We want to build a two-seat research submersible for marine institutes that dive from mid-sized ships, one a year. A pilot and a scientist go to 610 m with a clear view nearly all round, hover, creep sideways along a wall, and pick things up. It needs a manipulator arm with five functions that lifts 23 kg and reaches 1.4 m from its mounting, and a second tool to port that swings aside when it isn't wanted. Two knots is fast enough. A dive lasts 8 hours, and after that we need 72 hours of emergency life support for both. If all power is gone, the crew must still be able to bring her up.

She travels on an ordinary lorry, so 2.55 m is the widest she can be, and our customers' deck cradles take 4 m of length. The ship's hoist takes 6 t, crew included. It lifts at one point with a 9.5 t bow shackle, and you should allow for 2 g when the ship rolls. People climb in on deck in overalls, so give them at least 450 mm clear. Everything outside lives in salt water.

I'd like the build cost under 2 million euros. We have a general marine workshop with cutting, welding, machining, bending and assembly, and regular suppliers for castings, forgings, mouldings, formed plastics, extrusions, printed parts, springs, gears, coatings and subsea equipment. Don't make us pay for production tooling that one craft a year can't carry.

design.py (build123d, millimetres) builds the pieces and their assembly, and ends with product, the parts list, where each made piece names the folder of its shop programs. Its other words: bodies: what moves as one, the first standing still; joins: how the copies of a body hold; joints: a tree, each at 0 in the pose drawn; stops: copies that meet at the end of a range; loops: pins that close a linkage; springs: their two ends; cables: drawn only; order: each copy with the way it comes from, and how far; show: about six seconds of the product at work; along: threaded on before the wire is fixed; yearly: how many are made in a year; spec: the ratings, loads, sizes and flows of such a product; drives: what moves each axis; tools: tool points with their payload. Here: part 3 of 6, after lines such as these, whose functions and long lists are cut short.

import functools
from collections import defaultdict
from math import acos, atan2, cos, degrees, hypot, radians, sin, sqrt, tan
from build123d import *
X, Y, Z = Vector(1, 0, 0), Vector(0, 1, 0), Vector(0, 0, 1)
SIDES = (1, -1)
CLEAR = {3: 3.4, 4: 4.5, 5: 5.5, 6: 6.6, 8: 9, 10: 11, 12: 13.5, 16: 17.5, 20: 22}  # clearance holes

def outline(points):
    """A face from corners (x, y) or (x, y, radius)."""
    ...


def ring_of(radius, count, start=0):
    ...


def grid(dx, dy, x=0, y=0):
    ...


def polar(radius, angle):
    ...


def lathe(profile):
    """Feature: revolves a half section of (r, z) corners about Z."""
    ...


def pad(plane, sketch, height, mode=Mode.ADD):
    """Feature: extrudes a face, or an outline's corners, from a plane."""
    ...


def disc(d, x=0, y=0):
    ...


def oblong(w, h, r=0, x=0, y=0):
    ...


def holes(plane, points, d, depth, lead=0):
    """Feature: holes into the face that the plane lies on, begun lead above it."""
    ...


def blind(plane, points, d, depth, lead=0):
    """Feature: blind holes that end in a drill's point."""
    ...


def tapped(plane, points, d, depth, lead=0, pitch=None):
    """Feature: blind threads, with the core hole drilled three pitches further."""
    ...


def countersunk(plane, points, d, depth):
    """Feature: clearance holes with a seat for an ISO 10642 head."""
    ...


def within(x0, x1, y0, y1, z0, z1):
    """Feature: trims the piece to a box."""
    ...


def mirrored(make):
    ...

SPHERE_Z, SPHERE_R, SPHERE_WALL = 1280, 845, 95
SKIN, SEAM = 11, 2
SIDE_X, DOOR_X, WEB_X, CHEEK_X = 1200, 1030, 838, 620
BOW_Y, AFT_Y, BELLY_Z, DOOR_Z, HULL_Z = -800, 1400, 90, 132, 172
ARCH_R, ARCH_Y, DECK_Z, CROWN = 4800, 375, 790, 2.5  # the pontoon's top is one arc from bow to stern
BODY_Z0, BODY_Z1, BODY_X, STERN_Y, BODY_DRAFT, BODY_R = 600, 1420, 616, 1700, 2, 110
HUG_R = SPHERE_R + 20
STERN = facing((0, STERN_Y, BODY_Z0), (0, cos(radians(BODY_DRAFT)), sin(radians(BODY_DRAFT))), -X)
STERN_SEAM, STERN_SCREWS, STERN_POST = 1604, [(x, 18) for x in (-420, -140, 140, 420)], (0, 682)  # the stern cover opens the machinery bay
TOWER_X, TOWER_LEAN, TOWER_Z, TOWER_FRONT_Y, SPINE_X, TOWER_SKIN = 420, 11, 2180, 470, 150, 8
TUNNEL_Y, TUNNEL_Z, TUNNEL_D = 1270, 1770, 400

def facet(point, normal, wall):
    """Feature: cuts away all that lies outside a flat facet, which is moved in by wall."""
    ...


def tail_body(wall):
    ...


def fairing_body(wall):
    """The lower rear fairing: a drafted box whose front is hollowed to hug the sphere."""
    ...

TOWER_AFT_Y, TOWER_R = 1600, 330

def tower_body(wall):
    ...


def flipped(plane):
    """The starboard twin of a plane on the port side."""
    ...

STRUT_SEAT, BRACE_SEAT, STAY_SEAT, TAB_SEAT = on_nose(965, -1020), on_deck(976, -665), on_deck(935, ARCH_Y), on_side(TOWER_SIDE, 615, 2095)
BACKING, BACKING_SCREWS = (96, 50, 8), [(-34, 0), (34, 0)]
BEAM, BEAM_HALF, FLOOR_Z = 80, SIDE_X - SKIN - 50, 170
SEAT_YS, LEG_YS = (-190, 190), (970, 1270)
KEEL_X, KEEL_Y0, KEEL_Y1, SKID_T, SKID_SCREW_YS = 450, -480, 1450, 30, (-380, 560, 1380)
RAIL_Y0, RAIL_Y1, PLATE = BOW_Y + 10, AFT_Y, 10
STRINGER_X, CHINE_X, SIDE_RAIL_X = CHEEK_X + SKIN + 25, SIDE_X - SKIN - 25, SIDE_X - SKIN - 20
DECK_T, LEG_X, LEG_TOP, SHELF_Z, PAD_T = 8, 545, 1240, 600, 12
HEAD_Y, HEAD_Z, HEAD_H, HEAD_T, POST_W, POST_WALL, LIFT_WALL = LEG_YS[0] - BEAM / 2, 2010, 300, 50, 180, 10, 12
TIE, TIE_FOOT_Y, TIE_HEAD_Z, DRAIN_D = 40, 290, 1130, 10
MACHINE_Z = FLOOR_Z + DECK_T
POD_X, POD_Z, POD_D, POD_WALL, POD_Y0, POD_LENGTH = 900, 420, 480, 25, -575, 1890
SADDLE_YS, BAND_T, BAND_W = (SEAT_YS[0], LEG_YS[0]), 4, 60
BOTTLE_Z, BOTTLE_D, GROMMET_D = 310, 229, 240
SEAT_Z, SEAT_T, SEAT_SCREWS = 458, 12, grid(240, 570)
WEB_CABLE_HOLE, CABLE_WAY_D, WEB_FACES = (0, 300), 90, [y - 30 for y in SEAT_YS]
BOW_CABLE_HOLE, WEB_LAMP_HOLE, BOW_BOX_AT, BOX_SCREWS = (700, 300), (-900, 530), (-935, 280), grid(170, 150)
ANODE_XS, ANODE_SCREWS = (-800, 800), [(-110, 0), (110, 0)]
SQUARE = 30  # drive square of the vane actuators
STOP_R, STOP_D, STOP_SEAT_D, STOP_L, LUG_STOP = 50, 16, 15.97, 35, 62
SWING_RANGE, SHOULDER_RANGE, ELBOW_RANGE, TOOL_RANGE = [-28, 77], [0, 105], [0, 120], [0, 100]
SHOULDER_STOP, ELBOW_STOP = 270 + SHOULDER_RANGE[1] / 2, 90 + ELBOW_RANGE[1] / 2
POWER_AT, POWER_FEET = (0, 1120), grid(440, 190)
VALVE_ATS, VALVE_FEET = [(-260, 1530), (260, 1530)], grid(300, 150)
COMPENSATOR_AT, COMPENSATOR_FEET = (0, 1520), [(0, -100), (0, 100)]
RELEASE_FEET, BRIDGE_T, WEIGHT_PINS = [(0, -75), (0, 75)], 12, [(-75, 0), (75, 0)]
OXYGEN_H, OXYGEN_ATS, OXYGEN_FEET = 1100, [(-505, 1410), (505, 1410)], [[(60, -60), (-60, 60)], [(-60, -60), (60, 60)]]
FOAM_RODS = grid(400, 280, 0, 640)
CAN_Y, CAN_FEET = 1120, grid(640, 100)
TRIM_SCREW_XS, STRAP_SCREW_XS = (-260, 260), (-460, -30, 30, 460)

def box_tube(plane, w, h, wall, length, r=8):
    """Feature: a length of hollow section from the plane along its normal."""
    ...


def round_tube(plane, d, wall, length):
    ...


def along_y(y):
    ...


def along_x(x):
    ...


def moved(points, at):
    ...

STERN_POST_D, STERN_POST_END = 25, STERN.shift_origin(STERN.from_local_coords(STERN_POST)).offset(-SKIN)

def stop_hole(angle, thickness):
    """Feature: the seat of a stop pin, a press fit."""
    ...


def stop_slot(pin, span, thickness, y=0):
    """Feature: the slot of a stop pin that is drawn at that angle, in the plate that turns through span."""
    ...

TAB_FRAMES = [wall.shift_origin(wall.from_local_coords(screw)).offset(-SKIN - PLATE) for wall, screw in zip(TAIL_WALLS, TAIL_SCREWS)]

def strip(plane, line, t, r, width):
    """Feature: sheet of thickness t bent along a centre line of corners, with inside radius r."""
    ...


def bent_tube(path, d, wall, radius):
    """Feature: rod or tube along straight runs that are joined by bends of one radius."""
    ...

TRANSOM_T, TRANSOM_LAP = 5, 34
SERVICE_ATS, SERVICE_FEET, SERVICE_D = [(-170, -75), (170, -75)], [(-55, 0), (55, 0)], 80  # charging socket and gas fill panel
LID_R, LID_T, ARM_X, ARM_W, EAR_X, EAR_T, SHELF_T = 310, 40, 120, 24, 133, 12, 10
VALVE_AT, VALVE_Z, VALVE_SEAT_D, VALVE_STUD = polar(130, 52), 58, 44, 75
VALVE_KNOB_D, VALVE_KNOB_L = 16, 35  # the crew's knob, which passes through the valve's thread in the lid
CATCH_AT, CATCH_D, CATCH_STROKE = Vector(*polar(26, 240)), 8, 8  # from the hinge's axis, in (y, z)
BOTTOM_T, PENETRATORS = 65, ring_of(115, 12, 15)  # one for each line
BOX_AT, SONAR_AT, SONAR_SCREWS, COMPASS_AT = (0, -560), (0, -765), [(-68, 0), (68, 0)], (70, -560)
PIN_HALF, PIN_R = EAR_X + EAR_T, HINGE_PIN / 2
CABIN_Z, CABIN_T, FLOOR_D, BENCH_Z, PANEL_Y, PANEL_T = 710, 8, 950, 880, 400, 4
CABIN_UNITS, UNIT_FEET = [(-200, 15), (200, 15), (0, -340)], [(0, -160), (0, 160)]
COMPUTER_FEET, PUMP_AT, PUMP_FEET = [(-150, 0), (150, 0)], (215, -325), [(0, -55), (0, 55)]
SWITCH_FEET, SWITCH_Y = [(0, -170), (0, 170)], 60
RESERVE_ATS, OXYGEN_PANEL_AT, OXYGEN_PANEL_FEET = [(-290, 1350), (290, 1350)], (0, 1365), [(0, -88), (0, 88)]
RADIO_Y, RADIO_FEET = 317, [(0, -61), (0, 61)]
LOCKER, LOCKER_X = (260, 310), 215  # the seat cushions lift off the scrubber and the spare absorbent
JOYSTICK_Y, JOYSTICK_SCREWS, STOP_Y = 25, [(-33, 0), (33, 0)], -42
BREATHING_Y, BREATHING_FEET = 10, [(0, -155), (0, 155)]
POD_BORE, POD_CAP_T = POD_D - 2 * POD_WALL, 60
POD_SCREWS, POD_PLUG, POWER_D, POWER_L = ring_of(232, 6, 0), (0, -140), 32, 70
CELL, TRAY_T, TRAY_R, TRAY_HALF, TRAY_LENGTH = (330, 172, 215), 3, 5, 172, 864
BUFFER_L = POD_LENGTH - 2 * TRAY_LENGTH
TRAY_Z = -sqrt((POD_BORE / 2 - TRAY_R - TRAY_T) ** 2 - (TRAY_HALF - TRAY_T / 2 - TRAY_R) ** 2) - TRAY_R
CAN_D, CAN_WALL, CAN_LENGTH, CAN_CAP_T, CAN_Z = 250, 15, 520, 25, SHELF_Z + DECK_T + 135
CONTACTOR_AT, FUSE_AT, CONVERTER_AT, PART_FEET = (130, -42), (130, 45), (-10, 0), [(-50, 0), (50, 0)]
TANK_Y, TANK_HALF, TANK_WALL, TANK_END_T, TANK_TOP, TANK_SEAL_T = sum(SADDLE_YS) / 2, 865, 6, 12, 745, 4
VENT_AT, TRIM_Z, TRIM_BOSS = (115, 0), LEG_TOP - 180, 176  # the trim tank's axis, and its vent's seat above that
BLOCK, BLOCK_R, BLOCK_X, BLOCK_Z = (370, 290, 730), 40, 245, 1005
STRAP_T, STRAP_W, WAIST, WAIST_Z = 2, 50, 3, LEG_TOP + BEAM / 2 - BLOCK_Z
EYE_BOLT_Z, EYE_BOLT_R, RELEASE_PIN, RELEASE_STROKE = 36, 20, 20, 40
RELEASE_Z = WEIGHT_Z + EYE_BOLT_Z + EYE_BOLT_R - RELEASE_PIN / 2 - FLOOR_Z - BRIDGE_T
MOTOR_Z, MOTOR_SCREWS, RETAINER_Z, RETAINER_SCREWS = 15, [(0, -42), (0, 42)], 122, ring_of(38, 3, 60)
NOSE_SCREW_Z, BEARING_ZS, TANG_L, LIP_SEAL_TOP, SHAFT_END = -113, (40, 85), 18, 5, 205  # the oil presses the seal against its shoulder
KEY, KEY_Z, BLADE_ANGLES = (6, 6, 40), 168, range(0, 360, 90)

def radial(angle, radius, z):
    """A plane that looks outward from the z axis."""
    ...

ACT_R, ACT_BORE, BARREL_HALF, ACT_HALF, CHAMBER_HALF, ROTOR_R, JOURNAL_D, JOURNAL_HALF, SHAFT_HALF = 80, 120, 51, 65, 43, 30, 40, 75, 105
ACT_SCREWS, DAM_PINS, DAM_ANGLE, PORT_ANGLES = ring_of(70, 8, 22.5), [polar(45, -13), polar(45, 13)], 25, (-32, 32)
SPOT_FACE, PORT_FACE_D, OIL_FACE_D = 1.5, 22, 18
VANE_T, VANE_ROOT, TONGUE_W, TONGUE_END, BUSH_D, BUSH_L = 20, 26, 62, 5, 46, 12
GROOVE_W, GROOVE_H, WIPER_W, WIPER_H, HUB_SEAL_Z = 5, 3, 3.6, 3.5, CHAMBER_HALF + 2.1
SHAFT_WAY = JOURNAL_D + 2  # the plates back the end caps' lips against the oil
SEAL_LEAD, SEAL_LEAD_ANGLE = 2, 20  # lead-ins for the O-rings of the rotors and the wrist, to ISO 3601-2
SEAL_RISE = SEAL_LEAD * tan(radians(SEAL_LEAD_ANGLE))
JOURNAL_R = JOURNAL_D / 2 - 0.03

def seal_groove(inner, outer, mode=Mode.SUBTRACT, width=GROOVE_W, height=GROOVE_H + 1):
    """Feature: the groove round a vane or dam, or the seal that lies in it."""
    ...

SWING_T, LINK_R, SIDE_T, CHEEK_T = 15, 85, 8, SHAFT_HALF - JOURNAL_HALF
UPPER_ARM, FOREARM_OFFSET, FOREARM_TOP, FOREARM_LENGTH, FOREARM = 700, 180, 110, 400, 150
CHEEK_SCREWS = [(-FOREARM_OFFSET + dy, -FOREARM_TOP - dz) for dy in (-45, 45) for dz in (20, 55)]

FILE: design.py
def make_elbow_cheek():
    front, low = -FOREARM_OFFSET - FOREARM / 2, -FOREARM_TOP - 75
    with BuildPart() as cheek:
        pad(Plane.XY, [(LINK_R, LINK_R, 84), (-110, LINK_R, 160), (front - 15, -FOREARM_TOP, 30), (front, low, 10), (front + FOREARM, low, 10), (LINK_R, -60, 84)], CHEEK_T)
        pad(Plane.XY, oblong(SQUARE + 0.1, SQUARE + 0.1), CHEEK_T, Mode.SUBTRACT)
        holes(Plane.XY.offset(CHEEK_T), CHEEK_SCREWS, CLEAR[8], CHEEK_T)
        stop_hole(ELBOW_STOP, CHEEK_T)
    return cheek.part


JAW_HOSE_WAY = (40, 60)
WRIST_T, WRIST_SCREWS, SLEEVE_SCREWS, WRIST_MOTOR_SCREWS = 20, ring_of(70, 4), grid(72, 72), [(-50, 0), (50, 0)]


def make_forearm():
    with BuildPart() as tube:
        box_tube(Plane.XY, FOREARM, FOREARM, 10, FOREARM_LENGTH, 14)
        for x in (FOREARM / 2, 10 - FOREARM / 2):
            holes(along_x(x), [(y + FOREARM_OFFSET, z + FOREARM_TOP + FOREARM_LENGTH) for y, z in CHEEK_SCREWS], 8, 10)
        tapped(Plane((0, 0, 0), X, -Z), WRIST_SCREWS, 5, 14)
        holes(Plane.XZ.offset(10 - FOREARM / 2), [JAW_HOSE_WAY], 30, 10)
    return tube.part


# Wrist and hand
SLEEVE_L, PALM_Z, PALM_END, CYLINDER_D, CYLINDER_L, OIL_ZS = 105, -77, -135, 50, 50, (-26, -48)
JAW_PORTS, JAW_PORT_D, JAW_PORT_L, JAW_LEAD_IN = [(9, 0), (-9, 0)], 10, 9, 0.8  # the cylinder plugs into the oil ways with two spigots, each with an O-ring
SWIVEL_SEAL_ZS, SET_SCREW_Z, DIMPLE_R = (-17, -37, -57.5), 7.1, 17
SPINDLE_GROOVES = sorted([*((z, 17, 3) for z in OIL_ZS), *((z, 18.1, 1.55) for z in SWIVEL_SEAL_ZS)], reverse=True)
BUSH_PROUD = 0.5  # the bushes stand out of the sleeve, so that their ends take the thrust
SWIVEL_R, SWIVEL_RELIEF_W = 20.1, 6  # the bore is relieved where the oil comes in, so that the O-rings pass clear of the holes' edges
OIL_THREAD_D, OIL_PITCH, OIL_THREAD_L, OIL_WAY_D = 10, 1, 10, 5
SWIVEL_RELIEF = [(0, SWIVEL_RELIEF_W / 2 + SEAL_LEAD), (SEAL_RISE, SWIVEL_RELIEF_W / 2), (SEAL_RISE, -SWIVEL_RELIEF_W / 2), (0, -SWIVEL_RELIEF_W / 2 - SEAL_LEAD)]
SLEEVE = [(31, 0), (31, -BUSH_PROUD), (BUSH_D / 2, -BUSH_PROUD), (BUSH_D / 2, -BUSH_L), (SWIVEL_R, -BUSH_L), *((SWIVEL_R + dr, z + dz) for z in OIL_ZS for dr, dz in SWIVEL_RELIEF), (SWIVEL_R, -63),
          (BUSH_D / 2, -63), (BUSH_D / 2, BUSH_PROUD - 75), (52, BUSH_PROUD - 75), (52, -SLEEVE_L), (61, -SLEEVE_L), (65, 4 - SLEEVE_L), (65, -1), (64, 0)]
SPINDLE = [(0, 14), (19, 14), (JOURNAL_R, 13), *((r, z + dz) for z, floor, half in SPINDLE_GROOVES for r, dz in ((JOURNAL_R, half), (floor, half), (floor, -half), (JOURNAL_R, -half))), (JOURNAL_R, -75.1), (26, -75.1), (26, PALM_Z), (50, PALM_Z), (50, PALM_END),
           (CYLINDER_D / 2 + 0.05, PALM_END), (CYLINDER_D / 2 + 0.05, PALM_END + CYLINDER_L), (0, PALM_END + CYLINDER_L)]
COLLAR = [(JOURNAL_D / 2, 0), (29, 0), (29, 13), (28.5, 13.5), (JOURNAL_D / 2, 13.5)]
FORK_SCREWS, FORK_GAP, FORK_END, FINGER_PIVOT, FINGER_T, JAW_OPEN = grid(36, 72), 30.4, -200, (32, -183), 30, 48
JAW_PIN_Z = FINGER_PIVOT[1] + FINGER_PIVOT[0] * tan(radians(JAW_OPEN / 2))
JAW_STROKE = 2 * (JAW_PIN_Z - FINGER_PIVOT[1])


def make_wrist_plate():
    with BuildPart() as plate:
        pad(Plane.XY, oblong(FOREARM + 6, FOREARM + 6, 17), WRIST_T)
        top = Plane.XY.offset(WRIST_T)
        holes(top, [(0, 0)], 62, WRIST_T)
        holes(top, SLEEVE_SCREWS, CLEAR[8], WRIST_T)
        holes(top, WRIST_SCREWS, CLEAR[5], WRIST_T)
        holes(top, WRIST_MOTOR_SCREWS, 8, WRIST_T)
    return plate.part


def make_wrist_sleeve():
    with BuildPart() as sleeve:
        lathe(SLEEVE)
        tapped(Plane.XY, SLEEVE_SCREWS, 8, 18)
        for z in OIL_ZS:  # ISO 9974-1 ports M10 x 1
            holes(radial(90, 65, z), [(0, 0)], OIL_FACE_D, SPOT_FACE)
            tapped(radial(90, 65 - SPOT_FACE, z), [(0, 0)], OIL_THREAD_D, OIL_THREAD_L, pitch=OIL_PITCH)
            holes(radial(90, 65, z), [(0, 0)], OIL_WAY_D, 46)
    return sleeve.part


def make_wrist_spindle():
    with BuildPart() as spindle:
        lathe(SPINDLE)
        pad(Plane.XY.offset(4), oblong(10, 50), 10, Mode.SUBTRACT)  # for the motor's tang
        floor = Plane((0, 0, PALM_END + CYLINDER_L), X, -Z)
        blind(floor, JAW_PORTS, JAW_PORT_D, JAW_PORT_L + 1)
        add([Solid.make_cone(JAW_PORT_D / 2 + JAW_LEAD_IN, 0, JAW_PORT_D / 2 + JAW_LEAD_IN, Plane(floor.from_local_coords(p), z_dir=Z)) for p in JAW_PORTS], mode=Mode.SUBTRACT)
        for side, z, spot in zip(SIDES, OIL_ZS, JAW_PORTS):  # oil ways from the grooves to the jaw's cylinder
            blind(floor, [spot], 7, z + 3 - PALM_END - CYLINDER_L)
            holes(radial(90 - side * 90, 18, z), [(0, 0)], 5, 9)
        holes(radial(0, DIMPLE_R, SET_SCREW_Z), [(0, 0)], 6.2, 0, 4)  # the collar's screw goes in here, and the hand hangs on it
        tapped(Plane((0, 0, PALM_END), X, -Z), FORK_SCREWS, 6, 14)
    return spindle.part


def make_wrist_collar():
    with BuildPart() as collar:
        lathe(COLLAR)
        holes(radial(0, 29, 7), [(0, 0)], 6, 10)
    return collar.part


def make_finger_fork():
    with BuildPart() as fork:
        pad(Plane.XY.offset(PALM_END - 10), disc(100), 10)
        pad(Plane.XY.offset(FORK_END), disc(100) & oblong(110, 54) - oblong(120, FORK_GAP), PALM_END - 10 - FORK_END)
        holes(Plane.XY.offset(PALM_END), [(0, 0)], 20, 10)
        holes(Plane.XY.offset(PALM_END), FORK_SCREWS, CLEAR[6], 10)
        holes(Plane.XZ.offset(27), [(side * FINGER_PIVOT[0], FINGER_PIVOT[1]) for side in SIDES], 9.97, 54)  # press fit
        holes(Plane.XZ.offset(27), [(0, JAW_PIN_Z)], 12, 54)
    return fork.part


def make_finger():
    """Drawn shut, about its pivot; the thin lever lies at the bottom."""
    x, lever = FINGER_PIVOT[0], Vector(-FINGER_PIVOT[0], JAW_PIN_Z - FINGER_PIVOT[1])
    with BuildPart() as finger:
        pad(Plane.XY, [(13, 13, 12.5), (-13, 13, 12.5), (-13, -40, 20), (-18, -62, 10), (0.1 - x, -80), (0.1 - x, -105), (9 - x, -105, 3), (10, -52, 30), (13, -20)], FINGER_T)
        with BuildSketch(), Locations(lever * 0.5):
            SlotCenterToCenter(lever.length, 18, rotation=-JAW_OPEN / 2)
        extrude(amount=10)
        fillet(finger.edges().filter_by(Axis.Z).filter_by(lambda e: e.is_interior), 4)
        with BuildSketch(), Locations(lever.normalized() * (x + lever.length) / 2):
            SlotCenterToCenter(lever.length - x + 0.4, 8.1, rotation=-JAW_OPEN / 2)
        extrude(amount=10, mode=Mode.SUBTRACT)
        holes(Plane.XY.offset(FINGER_T), [(0, 0)], 10.1, FINGER_T)
    return finger.part


# ---------------------------------------------------------------- port tool, drawn about its swing axis and along -x
TOOL_ANGLE, TOOL_START, TOOL_END, TOOL_W = 12, 90, 890, 150
TOOL_SCREWS, CHECK_AT, CHECK_FEET, PLUG_X = grid(110, 104, -175), (-175, 0), [(0, -38), (0, 38)], -290
CHECK_PORTS = moved([(-18, 0), (18, 0)], CHECK_AT)


def make_tool_plate():
    with BuildPart() as plate:
        pad(Plane.XY, [(LINK_R, -LINK_R, 84), (LINK_R, LINK_R, 84), (-255, LINK_R, 10), (-255, -LINK_R, 10)], SWING_T)
        top = Plane.XY.offset(SWING_T)
        holes(top, [(0, 0)], SHAFT_WAY, SWING_T)
        countersunk(top, ACT_SCREWS, 8, SWING_T)
        countersunk(top, TOOL_SCREWS, 8, SWING_T)
        holes(top, moved(CHECK_FEET, CHECK_AT), 6, SWING_T)
        holes(top, CHECK_PORTS, 16, SWING_T)
        stop_slot(LUG_STOP - TOOL_ANGLE, TOOL_RANGE, SWING_T)
    return plate.part


def make_tool_beam():
    with BuildPart() as beam:
        box_tube(along_x(-TOOL_END), TOOL_W, 2 * ACT_HALF, 8, TOOL_END - TOOL_START, 10)
        for z in (ACT_HALF, 8 - ACT_HALF):
            holes(Plane.XY.offset(z), TOOL_SCREWS, 8, 8)
        holes(Plane.XY.offset(ACT_HALF), [(PLUG_X, 0)], 8, 8)
        holes(Plane.XY.offset(ACT_HALF), CHECK_PORTS, 16, 8)
    return beam.part


def make_tool_end():
    with BuildPart() as end:
        pad(Plane.XY, oblong(TOOL_W, 2 * ACT_HALF, 10), 6)
    return end.part


# ---------------------------------------------------------------- light bar
BAR_Y, BAR_Z, BAR_D, BAR_HALF, BAR_END, STRUT_D, BRACE_D, STRUT_R = -1685, 1320, 50, 955, 1140, 40, 25, 120
STRUT_FOOT = STRUT_SEAT.origin + STRUT_SEAT.z_dir * 6
STRUT_KNEE, STRUT_HEAD = Vector(STRUT_FOOT.X, -1545, 1157), Vector(840, BAR_Y, BAR_Z)
STRUT_WAY, HEAD_WAY = (STRUT_KNEE - STRUT_FOOT).normalized(), (STRUT_HEAD - STRUT_KNEE).normalized()
STRUT_PATH = [STRUT_FOOT + STRUT_WAY * 20, STRUT_KNEE, STRUT_HEAD - HEAD_WAY * 50]
BRACE_FOOT = BRACE_SEAT.origin + BRACE_SEAT.z_dir * 6
BRACE_HEAD = STRUT_FOOT + STRUT_WAY * (BRACE_FOOT - STRUT_FOOT).dot(BRACE_SEAT.x_dir) / STRUT_WAY.dot(BRACE_SEAT.x_dir)
BRACE_WAY = (BRACE_HEAD - BRACE_FOOT).normalized()
BRACE_ENDS = (45, (BRACE_HEAD - BRACE_FOOT).length - 75)
LAMP_X, LAMP_DIP = 1080, 13
LAMP_SEAT = Plane((0, -1455, 1620), X, (0, -cos(radians(LAMP_DIP)), -sin(radians(LAMP_DIP))))
CLAMP_GAP, CLAMP_W = 1, 40
ALTIMETER_X, TIE_XS, BAR_CABLES = 430, (-740, -450, -50, 120, 560), [(-40, -60), (-27, -60)]  # the cables hang clear of the clamps


def make_bar():
    with BuildPart() as bar:
        round_tube(along_x(-BAR_HALF), BAR_D, 5, 2 * BAR_HALF)
    return bar.part


def make_bar_extension():
    with BuildPart() as tube:
        round_tube(Plane.XY, STRUT_D, 2, BAR_END - BAR_HALF + 100)
    return tube.part


def make_strut():
    with BuildPart() as strut:
        bent_tube(STRUT_LINE, STRUT_D, 3, STRUT_R)
    return strut.part


STRUT_FRAME = Plane(STRUT_PATH[0], STRUT_WAY, STRUT_WAY.cross(HEAD_WAY))
STRUT_LINE = [STRUT_FRAME.to_local_coords(p) for p in STRUT_PATH]


def make_brace():
    with BuildPart() as brace:
        round_tube(Plane.XY, BRACE_D, 2, BRACE_ENDS[1] - BRACE_ENDS[0])
    return brace.part


def make_lamp_bracket():
    back = lambda up: LAMP_SEAT.from_local_coords((0, up, -2))
    line = [(BAR_Y - 25, BAR_Z + STRUT_D / 2 + 2), (BAR_Y + 35, BAR_Z + STRUT_D / 2 + 2), (back(-70).Y, back(-70).Z), (back(35).Y, back(35).Z)]
    slope = Plane((0, *line[1]), X, (0, line[1][1] - line[2][1], line[2][0] - line[1][0]))
    with BuildPart() as bracket:
        strip(along_x(-45), line, 4, 6, 90)
        pad(slope.offset(-3), oblong(62, 200, 12, 0, 147), 6, Mode.SUBTRACT)
        holes(LAMP_SEAT, [(-22, 0), (22, 0)], CLEAR[6], 4)
    return bracket.part


def clamp_half(bore):
    """Half of a split tube clamp; the tube runs along x."""
    pad(Plane.XY.offset(CLAMP_GAP / 2), oblong(CLAMP_W, bore + 36, 6), bore / 2 + 8)
    holes(along_x(CLAMP_W / 2), [(0, 0)], bore, CLAMP_W)
    holes(Plane.XY.offset(bore), clamp_screws(bore), CLEAR[6], bore)


def clamp_screws(bore):
    return [(0, side * (bore / 2 + 9)) for side in SIDES]


def make_bar_clamp():
    with BuildPart() as clamp:
        clamp_half(BAR_D)
    return clamp.part


def make_brace_clamp():
    with BuildPart() as clamp:
        clamp_half(BRACE_D)
    return clamp.part


# ---------------------------------------------------------------- standard parts
def key_socket(top, across, depth):
    pad(Plane.XY.offset(top - depth), outline(ring_of(across / 2 / cos(radians(30)), 6)), depth, Mode.SUBTRACT)


def shank(d, length):
    return [(0, -length), (d / 2 - 0.5, -length), (d / 2, 0.5 - length)]


KEYS = {3: 2.5, 4: 3, 5: 4, 6: 5, 8: 6, 10: 8, 12: 10, 20: 17}


def make_screw(d, length):
    head = {3: 5.5, 4: 7, 5: 8.5, 6: 10, 8: 13, 10: 16, 12: 18, 20: 30}[d] / 2
    with BuildPart() as screw:
        lathe([*shank(d, length), (d / 2, 0), (head, 0), (head, 0.9 * d), (0.9 * head, d), (0, d)])
        key_socket(d, KEYS[d], 0.55 * d)
    return screw.part


def make_button_screw(d, length):
    head = {5: 9.5, 6: 10.5, 8: 14}[d] / 2
    with BuildPart() as screw:
        lathe([*shank(d, length), (d / 2, 0), (head, 0), (head, 0.12 * d), (0.85 * head, 0.35 * d), (0.42 * head, 0.55 * d), (0, 0.55 * d)])
        key_socket(0.55 * d, KEYS[d] - 1, 0.35 * d)
    return screw.part


def make_sunk_screw(d, length):
    with BuildPart() as screw:
        lathe([*shank(d, length), (d / 2, -0.62 * d), (1.12 * d, 0), (0, 0)])
        key_socket(0, KEYS[d] - 1, 0.44 * d)
    return screw.part


def make_set_screw(d, length):
    with BuildPart() as screw:
        lathe([*shank(d, length), (d / 2, 0), (0, 0)])
        key_socket(0, d / 2, d / 2)
    return screw.part


def make_dowel(d, length):
    with BuildPart() as pin:
        lathe([(0, 0), (0.4 * d, 0), (d / 2, 0.1 * d), (d / 2, length - 0.1 * d), (0.4 * d, length), (0, length)])
    return pin.part


def make_o_ring(bore, cord):
    with BuildPart() as ring:
        Torus((bore + cord) / 2, cord / 2)
    return ring.part


def make_ring(bore, outside, height):
    """Washers, spacers, bearing rings and seals."""
    with BuildPart() as ring:
        pad(Plane.XY, disc(outside) - disc(bore), height)
    return ring.part


def make_key():
    with BuildPart() as key:
        pad(Plane.XY, oblong(KEY[2] - 0.1, KEY[0], 2.99), KEY[1])
    return key.part


def make_stud(d, length):
    with BuildPart() as rod:
        lathe([*shank(d, length), (d / 2, 0), (0, 0)])
    return rod.part


def make_nut(d):
    across, height = {6: (10, 5.2), 10: (16, 8.4), 12: (18, 10.8)}[d]
    with BuildPart() as nut:
        pad(Plane.XY, outline(ring_of(across / 2 / cos(radians(30)), 6)) - disc(d), height)
    return nut.part


# ---------------------------------------------------------------- bought units
def base_plate(w, h, t, points, d):
    pad(Plane.XY, oblong(w, h, 6), t)
    holes(Plane.XY.offset(t), points, CLEAR[d], t)


def housing(w, h, z0, z1, r, x=0, y=0):
    """Feature: a box with its upright and top edges rounded."""
    with BuildPart(mode=Mode.PRIVATE) as box:
        pad(Plane.XY.offset(z0), oblong(w, h, r + 1, x, y), z1 - z0)
        fillet(box.faces().sort_by(Axis.Z)[-1].edges(), r)
    add(box.part)


def on_stud(d, length, profile):
    """Feature: a round unit that stands on its threaded stud."""
    lathe([(0, -length), (d / 2, -length), (d / 2, 0), *profile])


def make_connector():
    with BuildPart() as plug:
        on_stud(20, CAN_CAP_T + 18, [(14, 0), (14, 22), (17, 22), (17, 45), (11, 60), (0, 60)])
    return plug.part


def make_power_connector():
    with BuildPart() as plug:
        on_stud(POWER_D, POD_CAP_T, [(20, 0), (20, 22), (23, 22), (23, 52), (17, POWER_L), (0, POWER_L)])
    return plug.part


def make_charging_socket():
    with BuildPart() as socket:
        base_plate(130, 100, 4, SERVICE_FEET, 5)
        lathe([(0, -50), (SERVICE_D / 2 - 1, -50), (SERVICE_D / 2 - 1, 4), (28, 4), (28, 14, 3), (0, 14)])
    return socket.part


def make_fill_panel():
    with BuildPart() as panel:
        base_plate(130, 100, 4, SERVICE_FEET, 5)
        pad(Plane.XY.offset(-40), disc(SERVICE_D - 2), 40)
        for spot in ring_of(24, 3, 90):
            pad(Plane.XY.offset(4), outline(moved(ring_of(13, 6), spot)), 12)
    return panel.part


def make_pod_clamp():
    """A band that two bolts draw shut across its slit."""
    inside = POD_D / 2
    with BuildPart() as clamp:
        pad(along_y(-BAND_W / 2), disc(POD_D + 2 * BAND_T) + oblong(30, 30, 3, 0, -inside - 13) - disc(POD_D) - oblong(10, 60, 0, 0, -inside), BAND_W)
        for y in (-15, 15):
            pad(along_x(-24), disc(10, y, inside + 17), 48)
    return clamp.part


def make_tank_seal():
    with BuildPart() as seal:
        pad(along_y(0), disc(POD_D + 2 * TANK_SEAL_T) - disc(POD_D - 2), TANK_END_T)
        within(-350, 350, 0, TANK_END_T, 0, 400)
    return seal.part


def make_cell_packing():
    """Fills the room between the cells' shoulders and the pod's wall, so that they can neither jump nor roll."""
    side, top = CELL[0] / 2, TRAY_Z + CELL[2]
    with BuildPart() as packing:
        pad(Plane.XZ.offset(-TRAY_LENGTH), disc(POD_BORE - 0.2) & outline([(side, -70), (300, -70), (300, 300), (130, 300), (130, top), (side, top)]), 2 * TRAY_LENGTH)
    return packing.part


def make_catalyst():
    with BuildPart() as can:
        on_stud(8, 10, [(25, 0), (25, 60, 5), (0, 60)])
    return can.part


def make_eye_bolt():
    with BuildPart() as bolt:
        on_stud(20, 30, [(20, 0), (20, 6), (12, 13), (0, 13)])
        add(Solid.make_torus(EYE_BOLT_R + 8, 8, Plane((0, 0, EYE_BOLT_Z), Y, X)))
    return bolt.part

def make_penetrator():
    with BuildPart() as plug:
        on_stud(20, BOTTOM_T, [(18, 0), (18, 14), (14, 14), (14, 45), (0, 45)])
    return plug.part


def make_hull_stop_valve():
    """Its spindle reaches up between the seats."""
    wheel = BENCH_Z + 20 - (SEAT_Z + SEAT_T + BOTTOM_T)
    with BuildPart() as valve:
        on_stud(20, BOTTOM_T, [(18, 0), (18, 45), (5, 50), (5, wheel), (22, wheel), (22, wheel + 14, 4), (0, wheel + 14)])
    return valve.part


def make_oxygen_panel():
    with BuildPart() as panel:
        base_plate(80, 196, 4, OXYGEN_PANEL_FEET, 5)
        housing(76, 156, 4, 45, 5)
        housing(20, 110, 45, 62, 6, 18)  # flowmeter
        for y in (-35, 35):
            pad(Plane.XY.offset(45), disc(28, -16, y), 22)
    return panel.part


def make_radio():
    """The radio and the telephone set come in like cases."""
    with BuildPart() as radio:
        base_plate(120, 140, 4, RADIO_FEET, 5)
        housing(116, 104, 4, 70, 6)
        for x in (-30, 30):
            pad(Plane.XY.offset(70), disc(20, x, -25), 12)
    return radio.part


def make_relief_valve():
    with BuildPart() as valve:
        on_stud(20, 25, [(16, 0), (16, 26), (12, 30), (0, 30)])
    return valve.part


def make_hatch_valve():
    with BuildPart() as valve:
        on_stud(20, VALVE_STUD, [(16, 0), (16, 8), (21, 8), (21, 18, 3), (0, 18)])
        lathe([(0, -VALVE_STUD - VALVE_KNOB_L), (VALVE_KNOB_D / 2, -VALVE_STUD - VALVE_KNOB_L, 3), (VALVE_KNOB_D / 2, -VALVE_STUD), (0, -VALVE_STUD)])
    return valve.part


def make_plunger_body():
    with BuildPart() as body:
        lathe([(CATCH_D / 2 + 0.05, -EAR_T), (8, -EAR_T), (8, 0), (10.5, 0), (10.5, 22), (3.05, 22), (3.05, 18), (5.6, 18), (5.6, 0), (CATCH_D / 2 + 0.05, 0)])
    return body.part


def make_plunger_pin():
    """Drawn pulled back against its spring."""
    tip = ARM_X + ARM_W / 2 - PIN_HALF + 0.1
    with BuildPart() as pin:
        lathe([(0, tip), (CATCH_D / 2 - 0.5, tip), (CATCH_D / 2, tip + 0.5), (CATCH_D / 2, 14), (5.5, 14), (5.5, 18), (3, 18), (3, 22 + CATCH_STROKE), (10, 22 + CATCH_STROKE), (14, 42), (14, 50, 4), (0, 50)])
    return pin.part


def make_vent_valve():
    with BuildPart() as valve:
        lathe([(0, -TANK_WALL), (9.9, -TANK_WALL), (9.9, 0), (30, 0), (30, 6), (24, 6), (24, 28, 3), (0, 28)])
    return valve.part


def make_hand_pump():
    with BuildPart() as pump:
        base_plate(60, 135, 4, PUMP_FEET, 6)
        housing(56, 80, 4, 75, 5)
        pad(Plane.XY.offset(75), disc(16), 130)
    return pump.part


def make_cell_buffer():
    with BuildPart() as buffer:
        pad(Plane.XY, oblong(160, 100), BUFFER_L)
    return buffer.part


def make_battery():
    with BuildPart() as cell:
        housing(*CELL[:2], 0, CELL[2], 5)
        for side in SIDES:
            pad(Plane.XY.offset(CELL[2]), disc(20, side * 110), 14)
    return cell.part


def make_gas_bottle():
    with BuildPart() as bottle:
        lathe([(0, 0), (BOTTLE_D / 2, 0, 45), (BOTTLE_D / 2, 1260, 105), (24, 1290), (24, 1325), (12.5, 1325), (12.5, 1300), (0, 1300)])
    return bottle.part


def make_bottle_valve():
    with BuildPart() as valve:
        on_stud(25, 22, [(19, 0), (19, 25), (24, 25), (24, 80), (0, 80)])
        pad(Plane((0, 0, 52), X, -Y), disc(30), 50)
        pad(Plane((0, 50, 52), X, Y).offset(-50), disc(44), 48)
    return valve.part


def make_grommet(bore, hole):
    with BuildPart() as grommet:
        lathe([(bore / 2, -PLATE - 3), (hole / 2 - 0.5, -PLATE - 3), (hole / 2 + 0.3, -PLATE), (hole / 2 + 0.3, 0), (hole / 2 + 5, 0), (hole / 2 + 5, 4), (bore / 2, 4)])
    return grommet.part


def make_oxygen_bottle():
    with BuildPart() as bottle:
        base_plate(146, 146, 8, grid(120, 120), 8)
        lathe([(0, 8), (70, 8), (70, OXYGEN_H - 90, 60), (18, OXYGEN_H - 70), (18, OXYGEN_H), (0, OXYGEN_H)])
    return bottle.part


def make_power_unit():
    with BuildPart() as unit:
        base_plate(490, 240, 15, POWER_FEET, 8)
        pad(Plane.XY.offset(15), oblong(380, 140), 60)
        revolve(Plane.XY.offset(150) * outline([(-380, 0), (-380, 125, 15), (170, 125, 8), (170, 60), (200, 60), (200, 85, 8), (380, 85, 15), (380, 0)]), Axis((0, 0, 150), X))
        housing(220, 140, 240, 330, 8, 20)  # starter
    return unit.part


def make_valve_pack():
    with BuildPart() as pack:
        base_plate(330, 180, 12, VALVE_FEET, 8)
        housing(260, 200, 0, 220, 12)
    return pack.part


def make_compensator():
    with BuildPart() as unit:
        base_plate(120, 230, 10, COMPENSATOR_FEET, 8)
        lathe([(0, 10), (85, 10), (85, 150), (75, 150), (75, 330, 20), (15, 330), (15, 360), (0, 360)])
    return unit.part


def make_release_unit():
    """A clevis over the weight's eye, and beside it the cylinder that draws its pin."""
    with BuildPart() as unit:
        base_plate(100, 190, 14, RELEASE_FEET, 12)
        housing(84, 100, 14, 70, 6)
        pad(along_x(42), disc(48, 0, RELEASE_Z), 68)
        pad(Plane.XY, oblong(22, 80, 5), 64, Mode.SUBTRACT)
        pad(along_x(-27), disc(RELEASE_PIN + 0.1, 0, RELEASE_Z), 80, Mode.SUBTRACT)
        pad(along_x(50), disc(32, 0, RELEASE_Z), 10 + RELEASE_STROKE, Mode.SUBTRACT)
    return unit.part


def make_release_pin():
    with BuildPart() as pin:
        pad(along_x(-26), disc(RELEASE_PIN, 0, RELEASE_Z), 76)
        pad(along_x(50), disc(31.9, 0, RELEASE_Z), 10)
    return pin.part


def make_trim_tank():
    with BuildPart() as tank:
        revolve(outline([(-380, 0), (-380, 170, 130), (380, 170, 130), (380, 0)]), Axis.X)
        for x in TRIM_SCREW_XS:
            pad(Plane.XY.offset(170), oblong(50, 350, 6, x), 10)
            pad(Plane.XY.offset(140), oblong(50, 90, 0, x), 30)
        holes(Plane.XY.offset(180), grid(2 * TRIM_SCREW_XS[1], LEG_YS[1] - LEG_YS[0]), CLEAR[10], 10)
        pad(Plane.XY.offset(160), disc(50), TRIM_BOSS - 160)
        holes(Plane.XY.offset(TRIM_BOSS), [(0, 0)], 20, 20)
    return tank.part


def make_trim_vent():
    with BuildPart() as valve:
        on_stud(20, 16, [(16, 0), (16, 22), (22, 22), (22, 70, 4), (0, 70)])
    return valve.part


def make_tube_plug():
    with BuildPart() as plug:
        lathe([(4, 4), (STRUT_D / 2, 4, 3), (STRUT_D / 2, 0), (STRUT_D / 2 - 1.9, 0), (STRUT_D / 2 - 1.9, -12), (STRUT_D / 2 - 3, -15), (STRUT_D / 2 - 5, -15), (STRUT_D / 2 - 5, 0), (4, 0)])
    return plug.part


def make_anode():
    with BuildPart() as anode:
        base_plate(250, 30, 4, ANODE_SCREWS, 5)
        housing(180, 70, 0, 32, 10)
    return anode.part


def make_vane_seal():
    with BuildPart() as seal:
        seal_groove(-ACT_BORE / 2, ROTOR_R, Mode.ADD, WIPER_W, WIPER_H)
        facet((-ROTOR_R, 0, 0), X, 0)
    return seal.part


def make_dam_seal():
    with BuildPart() as seal:
        seal_groove(ROTOR_R, ACT_BORE / 2, Mode.ADD, WIPER_W, WIPER_H)
    return seal.part


def make_contactor():
    with BuildPart() as unit:
        base_plate(116, 56, 5, PART_FEET, 4)
        pad(Plane.XY.offset(5), disc(56), 62)
    return unit.part


def make_fuse():
    with BuildPart() as unit:
        base_plate(116, 40, 5, PART_FEET, 4)
        housing(76, 36, 5, 40, 4)
    return unit.part


def make_converter():
    with BuildPart() as unit:
        base_plate(116, 150, 5, PART_FEET, 4)
        housing(84, 150, 5, 60, 4)
    return unit.part


def make_cabin_unit():
    """The scrubber, its spare absorbent and the emergency batteries come in like cases."""
    with BuildPart() as unit:
        base_plate(200, 345, 4, UNIT_FEET, 6)
        housing(220, 290, 0, 140, 8)
    return unit.part


def make_computer():
    with BuildPart() as unit:
        base_plate(325, 100, 4, COMPUTER_FEET, 6)
        housing(270, 130, 0, 170, 8)
        pad(Plane((0, 0, 160), -X, (0, cos(radians(35)), sin(radians(35)))), oblong(250, 170, 8, 0, 80), 25)  # screen
    return unit.part


def make_seat_cushion():
    with BuildPart() as cushion:
        housing(320, 400, 0, 70, 28)
        pad(Plane.XY.offset(-4), oblong(LOCKER[0] - 2, LOCKER[1] - 2, 20), 4)  # locates it in the bench's opening
    return cushion.part


def make_back_cushion():
    with BuildPart() as cushion:
        housing(340, 480, 0, 90, 35)
    return cushion.part


def make_switch_panel():
    with BuildPart() as panel:
        base_plate(120, 365, 4, SWITCH_FEET, 5)
        housing(120, 310, 4, 45, 6)
        for x in (-30, 30):
            for y in range(-120, 121, 60):
                pad(Plane.XY.offset(45), disc(20, x, y), 14)
    return panel.part


def make_breathing_set():
    """Hangs under a side console, in a case that opens at its front."""
    with BuildPart() as case:
        base_plate(120, 340, 4, BREATHING_FEET, 5)
        housing(120, 280, 4, 115, 8)
    return case.part


def make_gauge():
    with BuildPart() as gauge:
        on_stud(10, 14, [(50, 0), (50, 36), (44, 36), (44, 32), (0, 32)])
    return gauge.part


def make_joystick():
    with BuildPart() as stick:
        base_plate(80, 60, 4, JOYSTICK_SCREWS, 4)
        lathe([(0, -50), (22, -50), (22, 4), (25, 4), (12, 40), (12, 55), (19, 75), (19, 150, 15), (0, 150)])
    return stick.part


def make_stop_button():
    with BuildPart() as button:
        on_stud(20, 35, [(14, 0), (14, 8), (8, 8), (8, 18), (20, 18), (20, 30, 8), (0, 30)])
    return button.part


def make_junction_box():
    with BuildPart() as box:
        housing(220, 230, 0, 85, 8)
        holes(Plane.XY.offset(14), BOX_SCREWS, 6, 14)
        holes(Plane.XY.offset(8), [(COMPASS_AT[0] - BOX_AT[0], 0)], 16, 8)
    return box.part


def make_sonar():
    with BuildPart() as sonar:
        base_plate(156, 40, 6, SONAR_SCREWS, 6)
        lathe([(0, -175), (24, -175), (24, -105), (42, -105), (42, -85), (55, -85), (55, 6), (58, 6), (58, 90, 10), (0, 90)])
    return sonar.part


def make_compass():
    with BuildPart() as compass:
        on_stud(10, 10, [(30, 0), (30, 70, 6), (0, 70)])
    return compass.part


def make_beacon():
    with BuildPart() as beacon:
        on_stud(10, 12, [(24, 0), (24, 90), (34, 100), (34, 170, 30), (0, 170)])
    return beacon.part


def make_aerial():
    with BuildPart() as aerial:
        on_stud(12, 18, [(12, 0), (12, 40), (4, 60), (4, 220), (0, 220)])
    return aerial.part


def make_telephone_head():
    with BuildPart() as head:
        on_stud(12, 18, [(70, 0), (70, 6), (40, 6), (40, 80, 15), (0, 80)])
        lathe([(103, 88, 4), (117, 88, 4), (117, 102, 4), (103, 102, 4)])
        for angle in range(45, 360, 90):
            pad(Plane((0, 0, 0), (*polar(1, angle), 0), (*polar(1, angle - 90), 0)).offset(-3), [(58, 5), (66, 5), (113, 92), (106, 92)], 6)
    return head.part


def make_nose_lamp():
    with BuildPart() as lamp:
        lathe([(0, -70), (24.9, -70), (24.9, 0), (42, 0), (42, 5), (38, 9), (30, 9), (30, 4), (14, 4), (14, 10, 5), (0, 10)])
    return lamp.part


def make_lamp_socket():
    with BuildPart() as socket:
        lathe([(0, 0), (46, 0, 4), (46, 60), (36, 66), (36, 100), (0, 100)])
        holes(Plane.XY.offset(14), [(-22, 0), (22, 0)], 6, 14)
    return socket.part


def make_lamp_reflector():
    with BuildPart() as reflector:
        lathe([(0, 100), (40, 100), (40, 160), (34, 160), (34, 190), (80, 235, 120), (94, 296), (104, 296), (104, 312), (88, 312), (74, 240, 110), (30, 198), (16, 198), (16, 250, 14), (0, 250)])
        for spot in ring_of(96, 4, 45):
            pad(Plane.XY.offset(312), disc(9, *spot), 4)
        for angle in range(45, 360, 90):  # rods that hold the rim
            foot, rim = Vector(*polar(36, angle), 120), Vector(*polar(98, angle), 300)
            pad(Plane(foot, z_dir=rim - foot), disc(6), (rim - foot).length)
    return reflector.part


def clamped_can(bore, d, length):
    """Feature: a round housing with a lens, on a foot that is tapped for a tube clamp. It looks along -y."""
    pad(Plane.XY, oblong(CLAMP_W, bore + 36, 6), 18)
    r, axis = d / 2, Axis((0, 0, 12 + d / 2), Y)
    revolve(Plane.XY.offset(12 + r) * outline([(0, length / 2), (r, length / 2, 10), (r, 30 - length / 2), (r + 4, 30 - length / 2), (r + 4, -length / 2), (r - 8, -length / 2), (r - 8, 6 - length / 2), (0, 6 - length / 2)]), axis)
    holes(Plane.XY.offset(15), clamp_screws(bore), 6, 15)


def make_camera():
    with BuildPart() as camera:
        clamped_can(BAR_D, 66, 230)
    return camera.part


def make_altimeter():
    with BuildPart() as sounder:
        pad(Plane.XY, oblong(CLAMP_W, BAR_D + 36, 6), 18)
        lathe([(0, 18), (15, 18), (15, 48), (36, 48, 5), (36, 112), (45, 122), (45, 132), (0, 132)])
        holes(Plane.XY.offset(15), clamp_screws(BAR_D), 6, 15)
    return sounder.part


def make_cable_tie():
    with BuildPart() as tie:
        with BuildSketch(along_x(-4), mode=Mode.PRIVATE) as loop:
            with BuildLine(mode=Mode.PRIVATE) as held:
                CenterArc((0, 0), BAR_D / 2, 0, 360)
                for spot in BAR_CABLES:
                    CenterArc(spot, 6.5, 0, 360)
            make_hull(held.edges())
        inside = loop.face()
        pad(along_x(-4), Face(inside.outer_wire().offset_2d(1.5), [inside.outer_wire()]), 8)
    return tie.part


def make_bar_lamp():
    with BuildPart() as lamp:
        clamped_can(BAR_D, 76, 140)
    return lamp.part


def make_brace_lamp():
    with BuildPart() as lamp:
        clamped_can(BRACE_D, 76, 120)
    return lamp.part


def rail_base(seat, way, d, start, length):
    """Feature: a foot plate with a slanted socket."""
    mouth = Plane((0, 0, 6), X, (0, way.dot(seat.y_dir), way.dot(seat.z_dir)))
    pad(mouth.offset(-30), disc(d + 6), length + 30)
    facet((0, 0, 0), -Z, 0)
    base_plate(*BACKING[:2], 6, BACKING_SCREWS, 8)
    pad(mouth.offset(start), disc(d + 0.1), length, Mode.SUBTRACT)


def make_strut_base():
    with BuildPart() as base:
        rail_base(STRUT_SEAT, STRUT_WAY, STRUT_D, 20, 70)
    return base.part


def make_brace_base():
    with BuildPart() as base:
        rail_base(BRACE_SEAT, BRACE_WAY, BRACE_D, BRACE_ENDS[0], BRACE_ENDS[0] + 35)
    return base.part


def rail_tee(run_d, run, branch_d, angle, start):
    """Feature: a sleeve along z with a socket that leans toward +x."""
    mouth = Plane((0, 0, 0), Y, (sin(radians(angle)), 0, cos(radians(angle))))
    pad(Plane.XY.offset(run[0]), disc(run_d + 6), run[1] - run[0])
    pad(mouth, disc(branch_d + 5), start + 40)
    pad(mouth.offset(start), disc(branch_d + 0.1), 50, Mode.SUBTRACT)
    holes(Plane.XY.offset(200), [(0, 0)], run_d + 0.1, 400)


def make_head_tee():
    with BuildPart() as tee:
        rail_tee(BAR_D, (-35, 55), STRUT_D, X.get_angle(-HEAD_WAY), 50)
    return tee.part


def make_brace_tee():
    with BuildPart() as tee:
        rail_tee(STRUT_D, (-20, 85), BRACE_D, STRUT_WAY.get_angle(BRACE_WAY), 75)
    return tee.part


def make_motor_case():
    with BuildPart() as case:
        lathe([(0, -92), (33, -92, 6), (33, MOTOR_Z - 10), (50, MOTOR_Z - 10), (50, MOTOR_Z), (20.9, MOTOR_Z), (20.9, MOTOR_Z + 3), (8.05, MOTOR_Z + 3), (8.05, -20), (0, -20)])
        holes(Plane.XY.offset(MOTOR_Z), MOTOR_SCREWS, CLEAR[6], 10)
    return case.part


def make_motor_shaft():
    with BuildPart() as shaft:
        pad(Plane.XY.offset(-19.9), disc(16), 39.4)
        pad(Plane.XY.offset(19.5), disc(16) & oblong(7.95, 20), TANG_L)
    return shaft.part


def make_wrist_motor():
    with BuildPart() as case:
        base_plate(120, 44, 10, WRIST_MOTOR_SCREWS, 8)
        lathe([(0, 10), (40, 10), (40, 130, 6), (0, 130)])
        holes(Plane.XY.offset(40), [(0, 0)], 25.1, 40)
    return case.part


def make_wrist_motor_shaft():
    with BuildPart() as shaft:
        pad(Plane.XY.offset(-5.5), disc(25), 45.4)
        pad(Plane.XY.offset(-15.5), disc(25) & oblong(9.95, 30), 10)
    return shaft.part


def make_jaw_cylinder():
    with BuildPart() as case:
        lathe([(0, CYLINDER_L), (0, CYLINDER_L - 4), (8.05, CYLINDER_L - 4), (8.05, 0), (CYLINDER_D / 2, 0), (CYLINDER_D / 2, CYLINDER_L)])
        for spot in JAW_PORTS:
            pad(Plane.XY.offset(CYLINDER_L), disc(JAW_PORT_D - 0.1, *spot) - disc(4, *spot), JAW_PORT_L)
            pad(Plane.XY.offset(CYLINDER_L + 4), disc(JAW_PORT_D, *spot) - disc(7, *spot), 2.8, Mode.SUBTRACT)
    return case.part


def make_jaw_rod():
    with BuildPart() as rod:
        pad(Plane.XY.offset(JAW_PIN_Z + 19), disc(16), PALM_END + CYLINDER_L - 4.5 - JAW_PIN_Z - 19)
        pad(Plane.XY.offset(JAW_PIN_Z - 8), disc(16) & oblong(20, 9.6), 27)
        holes(Plane.XZ.offset(5), [(0, JAW_PIN_Z)], 7.97, 10)
    return rod.part


def make_arm_compensator():
    with BuildPart() as can:
        on_stud(20, 20, [(30, 0), (30, 12), (55, 12), (55, 85), (58, 85), (58, 105), (50, 112), (0, 112)])
    return can.part


def make_banjo():
    with BuildPart() as banjo:
        on_stud(12, 12, [(10, 0), (10, 16), (8, 16), (8, 21), (0, 21)])
    return banjo.part


def make_check_block():
    with BuildPart() as block:
        base_plate(80, 94, 6, CHECK_FEET, 6)
        housing(80, 58, 6, 42, 3)
        for x in (-18, 18):
            pad(Plane.XY.offset(42), outline(moved(ring_of(10, 6), (x, 0))), 30)
    return block.part


def make_tool_plug():
    with BuildPart() as plug:
        on_stud(8, 10, [(26, 0), (26, 55, 6), (0, 55)])
    return plug.part


def make_grip():
    with BuildPart() as grip:
        on_stud(8, 8, [(9, 0), (12.5, 40), (12.5, 70, 10), (0, 70)])
    return grip.part


# ---------------------------------------------------------------- buoyancy foam, bought cut to shape
BOND, WELL_D, FOAM_NUT_ZS, FOAM_ROD = 0.1, 48, (85, 400), 355
TOWER_FOAM_Y = HEAD_Y + POST_W + 5
TOWER_CORE = [(TOWER_FOAM_Y, BODY_Z1 + 3), (TOWER_AFT_Y - 12, BODY_Z1 + 3), (TOWER_AFT_Y - 12, TOWER_Z - 12, TOWER_R - 14), (TUNNEL_Y, TOWER_Z - 12), (TUNNEL_Y, 2080), (TOWER_FOAM_Y, 2080)]
POD_SEAT = disc(POD_D + 2 * BOND, POD_X, -POD_Z)


def block(x0, x1, y0, y1, z0, z1, mode=Mode.ADD):
    add(Solid.make_box(x1 - x0, y1 - y0, z1 - z0, Plane((x0, y0, z0))), mode=mode)


def make_keel_foam():
    front, back, top = 355, 890, 1200
    with BuildPart() as foam:
        block(-515, 515, front, back, MACHINE_Z, top)
        for side in SIDES:  # horns in the fairing's shoulders, above the ties
            pad(Plane.XZ.offset(-back), [(side * 250, TIE_HEAD_Z), (side * 575, TIE_HEAD_Z), (side * 575, BODY_Z1 - 20, BODY_R - 10), (side * 250, BODY_Z1 - 20)], 150)
        pad(Plane.XY.offset(top), disc(2 * (HUG_R + 30)), BODY_Z1 - top, Mode.SUBTRACT)
        with Locations((0, 0, SPHERE_Z)):
            Sphere(HUG_R + SKIN + 5, mode=Mode.SUBTRACT)
        for side in SIDES:  # room for the air bottles
            pad(Plane.XY.offset(MACHINE_Z), oblong(240, 840, 0, side * KEEL_X, front), 252, Mode.SUBTRACT)
        holes(Plane.XY.offset(FOAM_NUT_ZS[1]), FOAM_RODS, CLEAR[12], FOAM_NUT_ZS[1])
        holes(Plane.XY.offset(top), FOAM_RODS, WELL_D, top - FOAM_NUT_ZS[1])
        holes(Plane.XZ.offset(-front), [WEB_CABLE_HOLE], CABLE_WAY_D + 20, back - front)
    return foam.part


def make_belly_foam():
    front, back, low, half = SEAT_YS[1] + BEAM / 2 + 5, 1680, 35, KEEL_X - BEAM / 2 - 3
    with BuildPart() as foam:
        block(-half, half, front, back, low, FLOOR_Z)
        block(-600, 600, LEG_YS[1] + BEAM / 2 + 5, back, low, FLOOR_Z)
        for side in SIDES:
            pad(Plane.XY, oblong(BEAM + 6, 2 * (KEEL_Y1 + 5), 0, side * KEEL_X), FLOOR_Z, Mode.SUBTRACT)
        block(-600, 600, HEAD_Y - 5, back, FLOOR_Z - 4, FLOOR_Z, Mode.SUBTRACT)
        for y in LEG_YS:
            block(-600, 600, y - BEAM / 2 - 5, y + BEAM / 2 + 5, FLOOR_Z - BEAM - 2, FLOOR_Z, Mode.SUBTRACT)
        holes(Plane.XY.offset(FLOOR_Z), FOAM_RODS, CLEAR[12], FLOOR_Z)
        holes(Plane.XY.offset(FOAM_NUT_ZS[0]), FOAM_RODS, WELL_D, FOAM_NUT_ZS[0])
        holes(Plane.XY.offset(FLOOR_Z), [p for p in SEAT_SCREWS if p[1] > 0], WELL_D, FLOOR_Z)  # ways for a driver
    return foam.part


def make_foam_block():
    """Stands behind the tower's legs; its waist takes the strap."""
    w, d, h = BLOCK
    with BuildPart() as foam:
        pad(Plane.XY.offset(-h / 2), oblong(w, d, BLOCK_R), h)
        pad(Plane.XY.offset(WAIST_Z - STRAP_W / 2 - 1), oblong(w + 2, d + 2) - oblong(w - 2 * WAIST, d - 2 * WAIST, BLOCK_R - WAIST), STRAP_W + 2, Mode.SUBTRACT)
        fillet([e for k in (0, -1) for e in foam.faces().sort_by(Axis.Z)[k].edges()], BLOCK_R - 1)
    return foam.part


def make_bilge_foam(length):
    """Fills a bay between two beams, under a pod."""
    keel, chine = KEEL_X + BEAM / 2 + 3, CHINE_X - 29
    with BuildPart() as foam:
        pad(Plane.XZ.offset(-length / 2), [(keel, 35), (STRINGER_X, 35), (chine, 100), (chine, POD_Z - 90), (STRINGER_X + 30, POD_Z - 90), (STRINGER_X + 30, FLOOR_Z - 2), (keel, FLOOR_Z - 2)], length)
        pad(along_y(-length / 2), POD_SEAT, length, Mode.SUBTRACT)
    return foam.part


@functools.cache
def make_port_tail_foam():
    with BuildPart() as foam:
        add(tail_body(SKIN + BOND))
        within(CHEEK_X, SIDE_X, AFT_Y + 10, STERN_Y, 0, DECK_Z)
        block(CHEEK_X, 790, AFT_Y, AFT_Y + 185, 280, 520, Mode.SUBTRACT)  # room for the cables
        block(730, POD_X + 30, AFT_Y, AFT_Y + 185, 450, 590, Mode.SUBTRACT)
        for frame in TAB_FRAMES:
            pad(along_y(AFT_Y), oblong(70, 46, 0, frame.origin.X, -frame.origin.Z), 80, Mode.SUBTRACT)
    return foam.part


@functools.cache
def make_port_tower_foam():
    """Its bore is the wall of the lateral thruster's tunnel."""
    with BuildPart() as foam:
        add(tower_body(TOWER_SKIN + BOND))
        within(SPINE_X + 2, TOWER_X, TOWER_FOAM_Y, TOWER_AFT_Y, BODY_Z1 + 3, TOWER_Z)
        pad(along_x(2), outline(TOWER_CORE) - disc(600, TUNNEL_Y, TUNNEL_Z), SPINE_X)  # round the duct, under the spine
        holes(along_x(TOWER_X), [(TUNNEL_Y, TUNNEL_Z)], TUNNEL_D + 30, TOWER_X)
        block(0, 260, TUNNEL_Y - 75, TUNNEL_Y + 75, BODY_Z1, TUNNEL_Z, Mode.SUBTRACT)  # room for the thruster's foot
    return foam.part


@functools.cache
def make_port_brow_foam():
    """Fills the tower's overhang, ahead of its posts."""
    with BuildPart() as foam:
        add(tower_body(TOWER_SKIN + BOND))
        within(SPINE_X + 2, TOWER_X, TOWER_FRONT_Y, HEAD_Y - 35, 1600, TOWER_Z)
        pad(TAB_SEAT, oblong(BACKING[0] + 10, BACKING[1] + 10, 10), -30, Mode.SUBTRACT)
    return foam.part


def make_starboard_brow_foam():
    return mirrored(make_port_brow_foam)


def make_starboard_tail_foam():
    return mirrored(make_port_tail_foam)


def make_starboard_tower_foam():
    return mirrored(make_port_tower_foam)


def make_stern_foam():
    face, low, rib = STERN_SEAM + 2, BODY_Z0 + TRANSOM_LAP + 4, BLOCK_X - BLOCK[0] / 2 - 6
    with BuildPart() as foam:
        add(fairing_body(SKIN + BOND))
        within(-BODY_X, BODY_X, face, STERN_Y, low, BODY_Z1)
        block(-rib, rib, 1360, face, low, 1370)  # between the foam blocks
        for side in SIDES:
            pad(Plane.XY.offset(low), oblong(120, 2 * (face - 1490), 0, side * 505, face), 690)
        add(fairing_body(SKIN + BOND), mode=Mode.INTERSECT)
        holes(STERN, [STERN_POST], STERN_POST_D + 20, 340)
    return foam.part


# ---------------------------------------------------------------- layout, in the order of assembly
# All screws are A4-80, and go in with threadlocker.
WASHER_T = {"M5": 1, "M6": 1.6, "M8": 1.6}
places, bodies, joins = defaultdict(list), defaultdict(list), []


class Bench:
    """Lays copies out in the frame of a sub-assembly, and notes the way each one comes in."""

    def __init__(self, frame=Location(), body="hull", steps=None):
        self.frame, self.body, self.steps = frame, body, [] if steps is None else steps

    def at(self, spot=Location(), body=None):
        """The same bench, seen from another frame."""
        return Bench(self.frame * located(spot), body or self.body, self.steps)

    def aside(self, spot=Location(), body=None):
        """A new bench, for what is built aside and fitted as one."""
        return Bench(self.frame * located(spot), body or self.body)

    def point(self, *spot):
        return (self.frame * Pos(*spot)).position

    def way(self, way):
        return self.point(way) - self.point(0, 0, 0)

    def lay(self, piece, spot=Location(), body=None):
        places[piece].append(self.frame * located(spot))
        bodies[body or self.body].append(name := f"{piece}-{len(places[piece])}")
        return name

    def step(self, names, way=Z, travel=1500):
        moves = {"path": [list(self.way(move)) for move in way]} if isinstance(way, list) else {"from": list(self.way(Vector(way).normalized())), "travel": travel}
        self.steps.append({"put": names, **moves})

    def put(self, piece, spot=Location(), way=Z, travel=1500, body=None, **to):
        """One copy; weld=, glue=, press= and the like name what it is joined to."""
        name = self.lay(piece, spot, body)
        self.step([name], way, travel)
        for kind, others in to.items():
            joins.extend([name, other, kind] for other in ([others] if isinstance(others, str) else others))
        return name

    def screw(self, piece, plane, points=((0, 0),), travel=None, then=()):
        """Copies that stand on a face; then gives the rest of the way out of a corner."""
        names = [self.lay(piece, plane.location * Pos(*p)) for p in points]
        size = piece.rpartition("x")[2]
        travel = travel or (int(size) + 5 if size.isdigit() else 80)
        self.step(names, [plane.z_dir * travel, *then] if then else plane.z_dir, travel)
        return names

    def washed(self, piece, plane, points=((0, 0),), travel=None):
        """Screws with a washer each, where the head bears on plastic."""
        size = piece.split()[-1].partition("x")[0]
        self.screw("Washer " + size, plane, points, 20)
        self.screw(piece, plane.offset(WASHER_T[size]), points, travel)

    def fit(self, other, name, way=Z, travel=1500):
        name = f"{name} {sum(g.startswith(name) for g in groups) + 1}"
        groups.append(name)
        self.steps.append({"group": name, "steps": other.steps})
        self.step(["@" + name], way, travel)


def located(spot):
    return spot.location if isinstance(spot, Plane) else spot


def twin(plane, side):
    """The place on that side for a piece that is symmetric across its own x."""
    other = flipped(plane)
    return plane if side > 0 else Plane(other.origin, -other.x_dir, other.z_dir)


def rolled(side, x, z):
    """For a rail along y: turned about its length on the starboard side, so that its holes face the same wall."""
    return Pos(side * x, 0, z) * Rot(0, 90 - 90 * side, 0)


def level(z, x=0, y=0):
    return Plane((x, y, z), X, Z)


def under(z, x=0, y=0):
    return Plane((x, y, z), X, -Z)


def bolt_down(bench, piece, at, z, points, screw, thick, way=Z):
    name = bench.put(piece, Pos(*at, z), way)
    bench.screw(screw, level(z + thick, *at), points)
    return name


groups, craft = [], Bench()
HAND = {1: "Port", -1: "Starboard"}

# Frame
frame = craft.aside()
keels = [frame.put("Keel rail", Pos(side * KEEL_X, 0, SKID_T + 30)) for side in SIDES]
beams = [frame.put("Cross beam", Pos(0, y, FLOOR_Z - BEAM / 2), weld=keels) for y in SEAT_YS + LEG_YS]
webs = [frame.put("Seat web", Pos(0, y + PLATE, 0), weld=beam) for y, beam in zip(WEB_FACES, beams)]
bridge = frame.put("Release bridge", Pos(0, 0, FLOOR_Z), weld=[beams[0], webs[1]])
machine_deck = frame.put("Machine deck", Pos(0, 0, FLOOR_Z), weld=beams[1:])
frame.put("Seat plate", Pos(0, 0, SEAT_Z), weld=webs)
legs = {(side, y): frame.put(piece, Pos(side * LEG_X, y, MACHINE_Z), weld=machine_deck) for side in SIDES for piece, y in zip(("Front leg", "Aft leg"), LEG_YS)}
frame.put("Shelf", Pos(0, CAN_Y, SHELF_Z), weld=list(legs.values()))
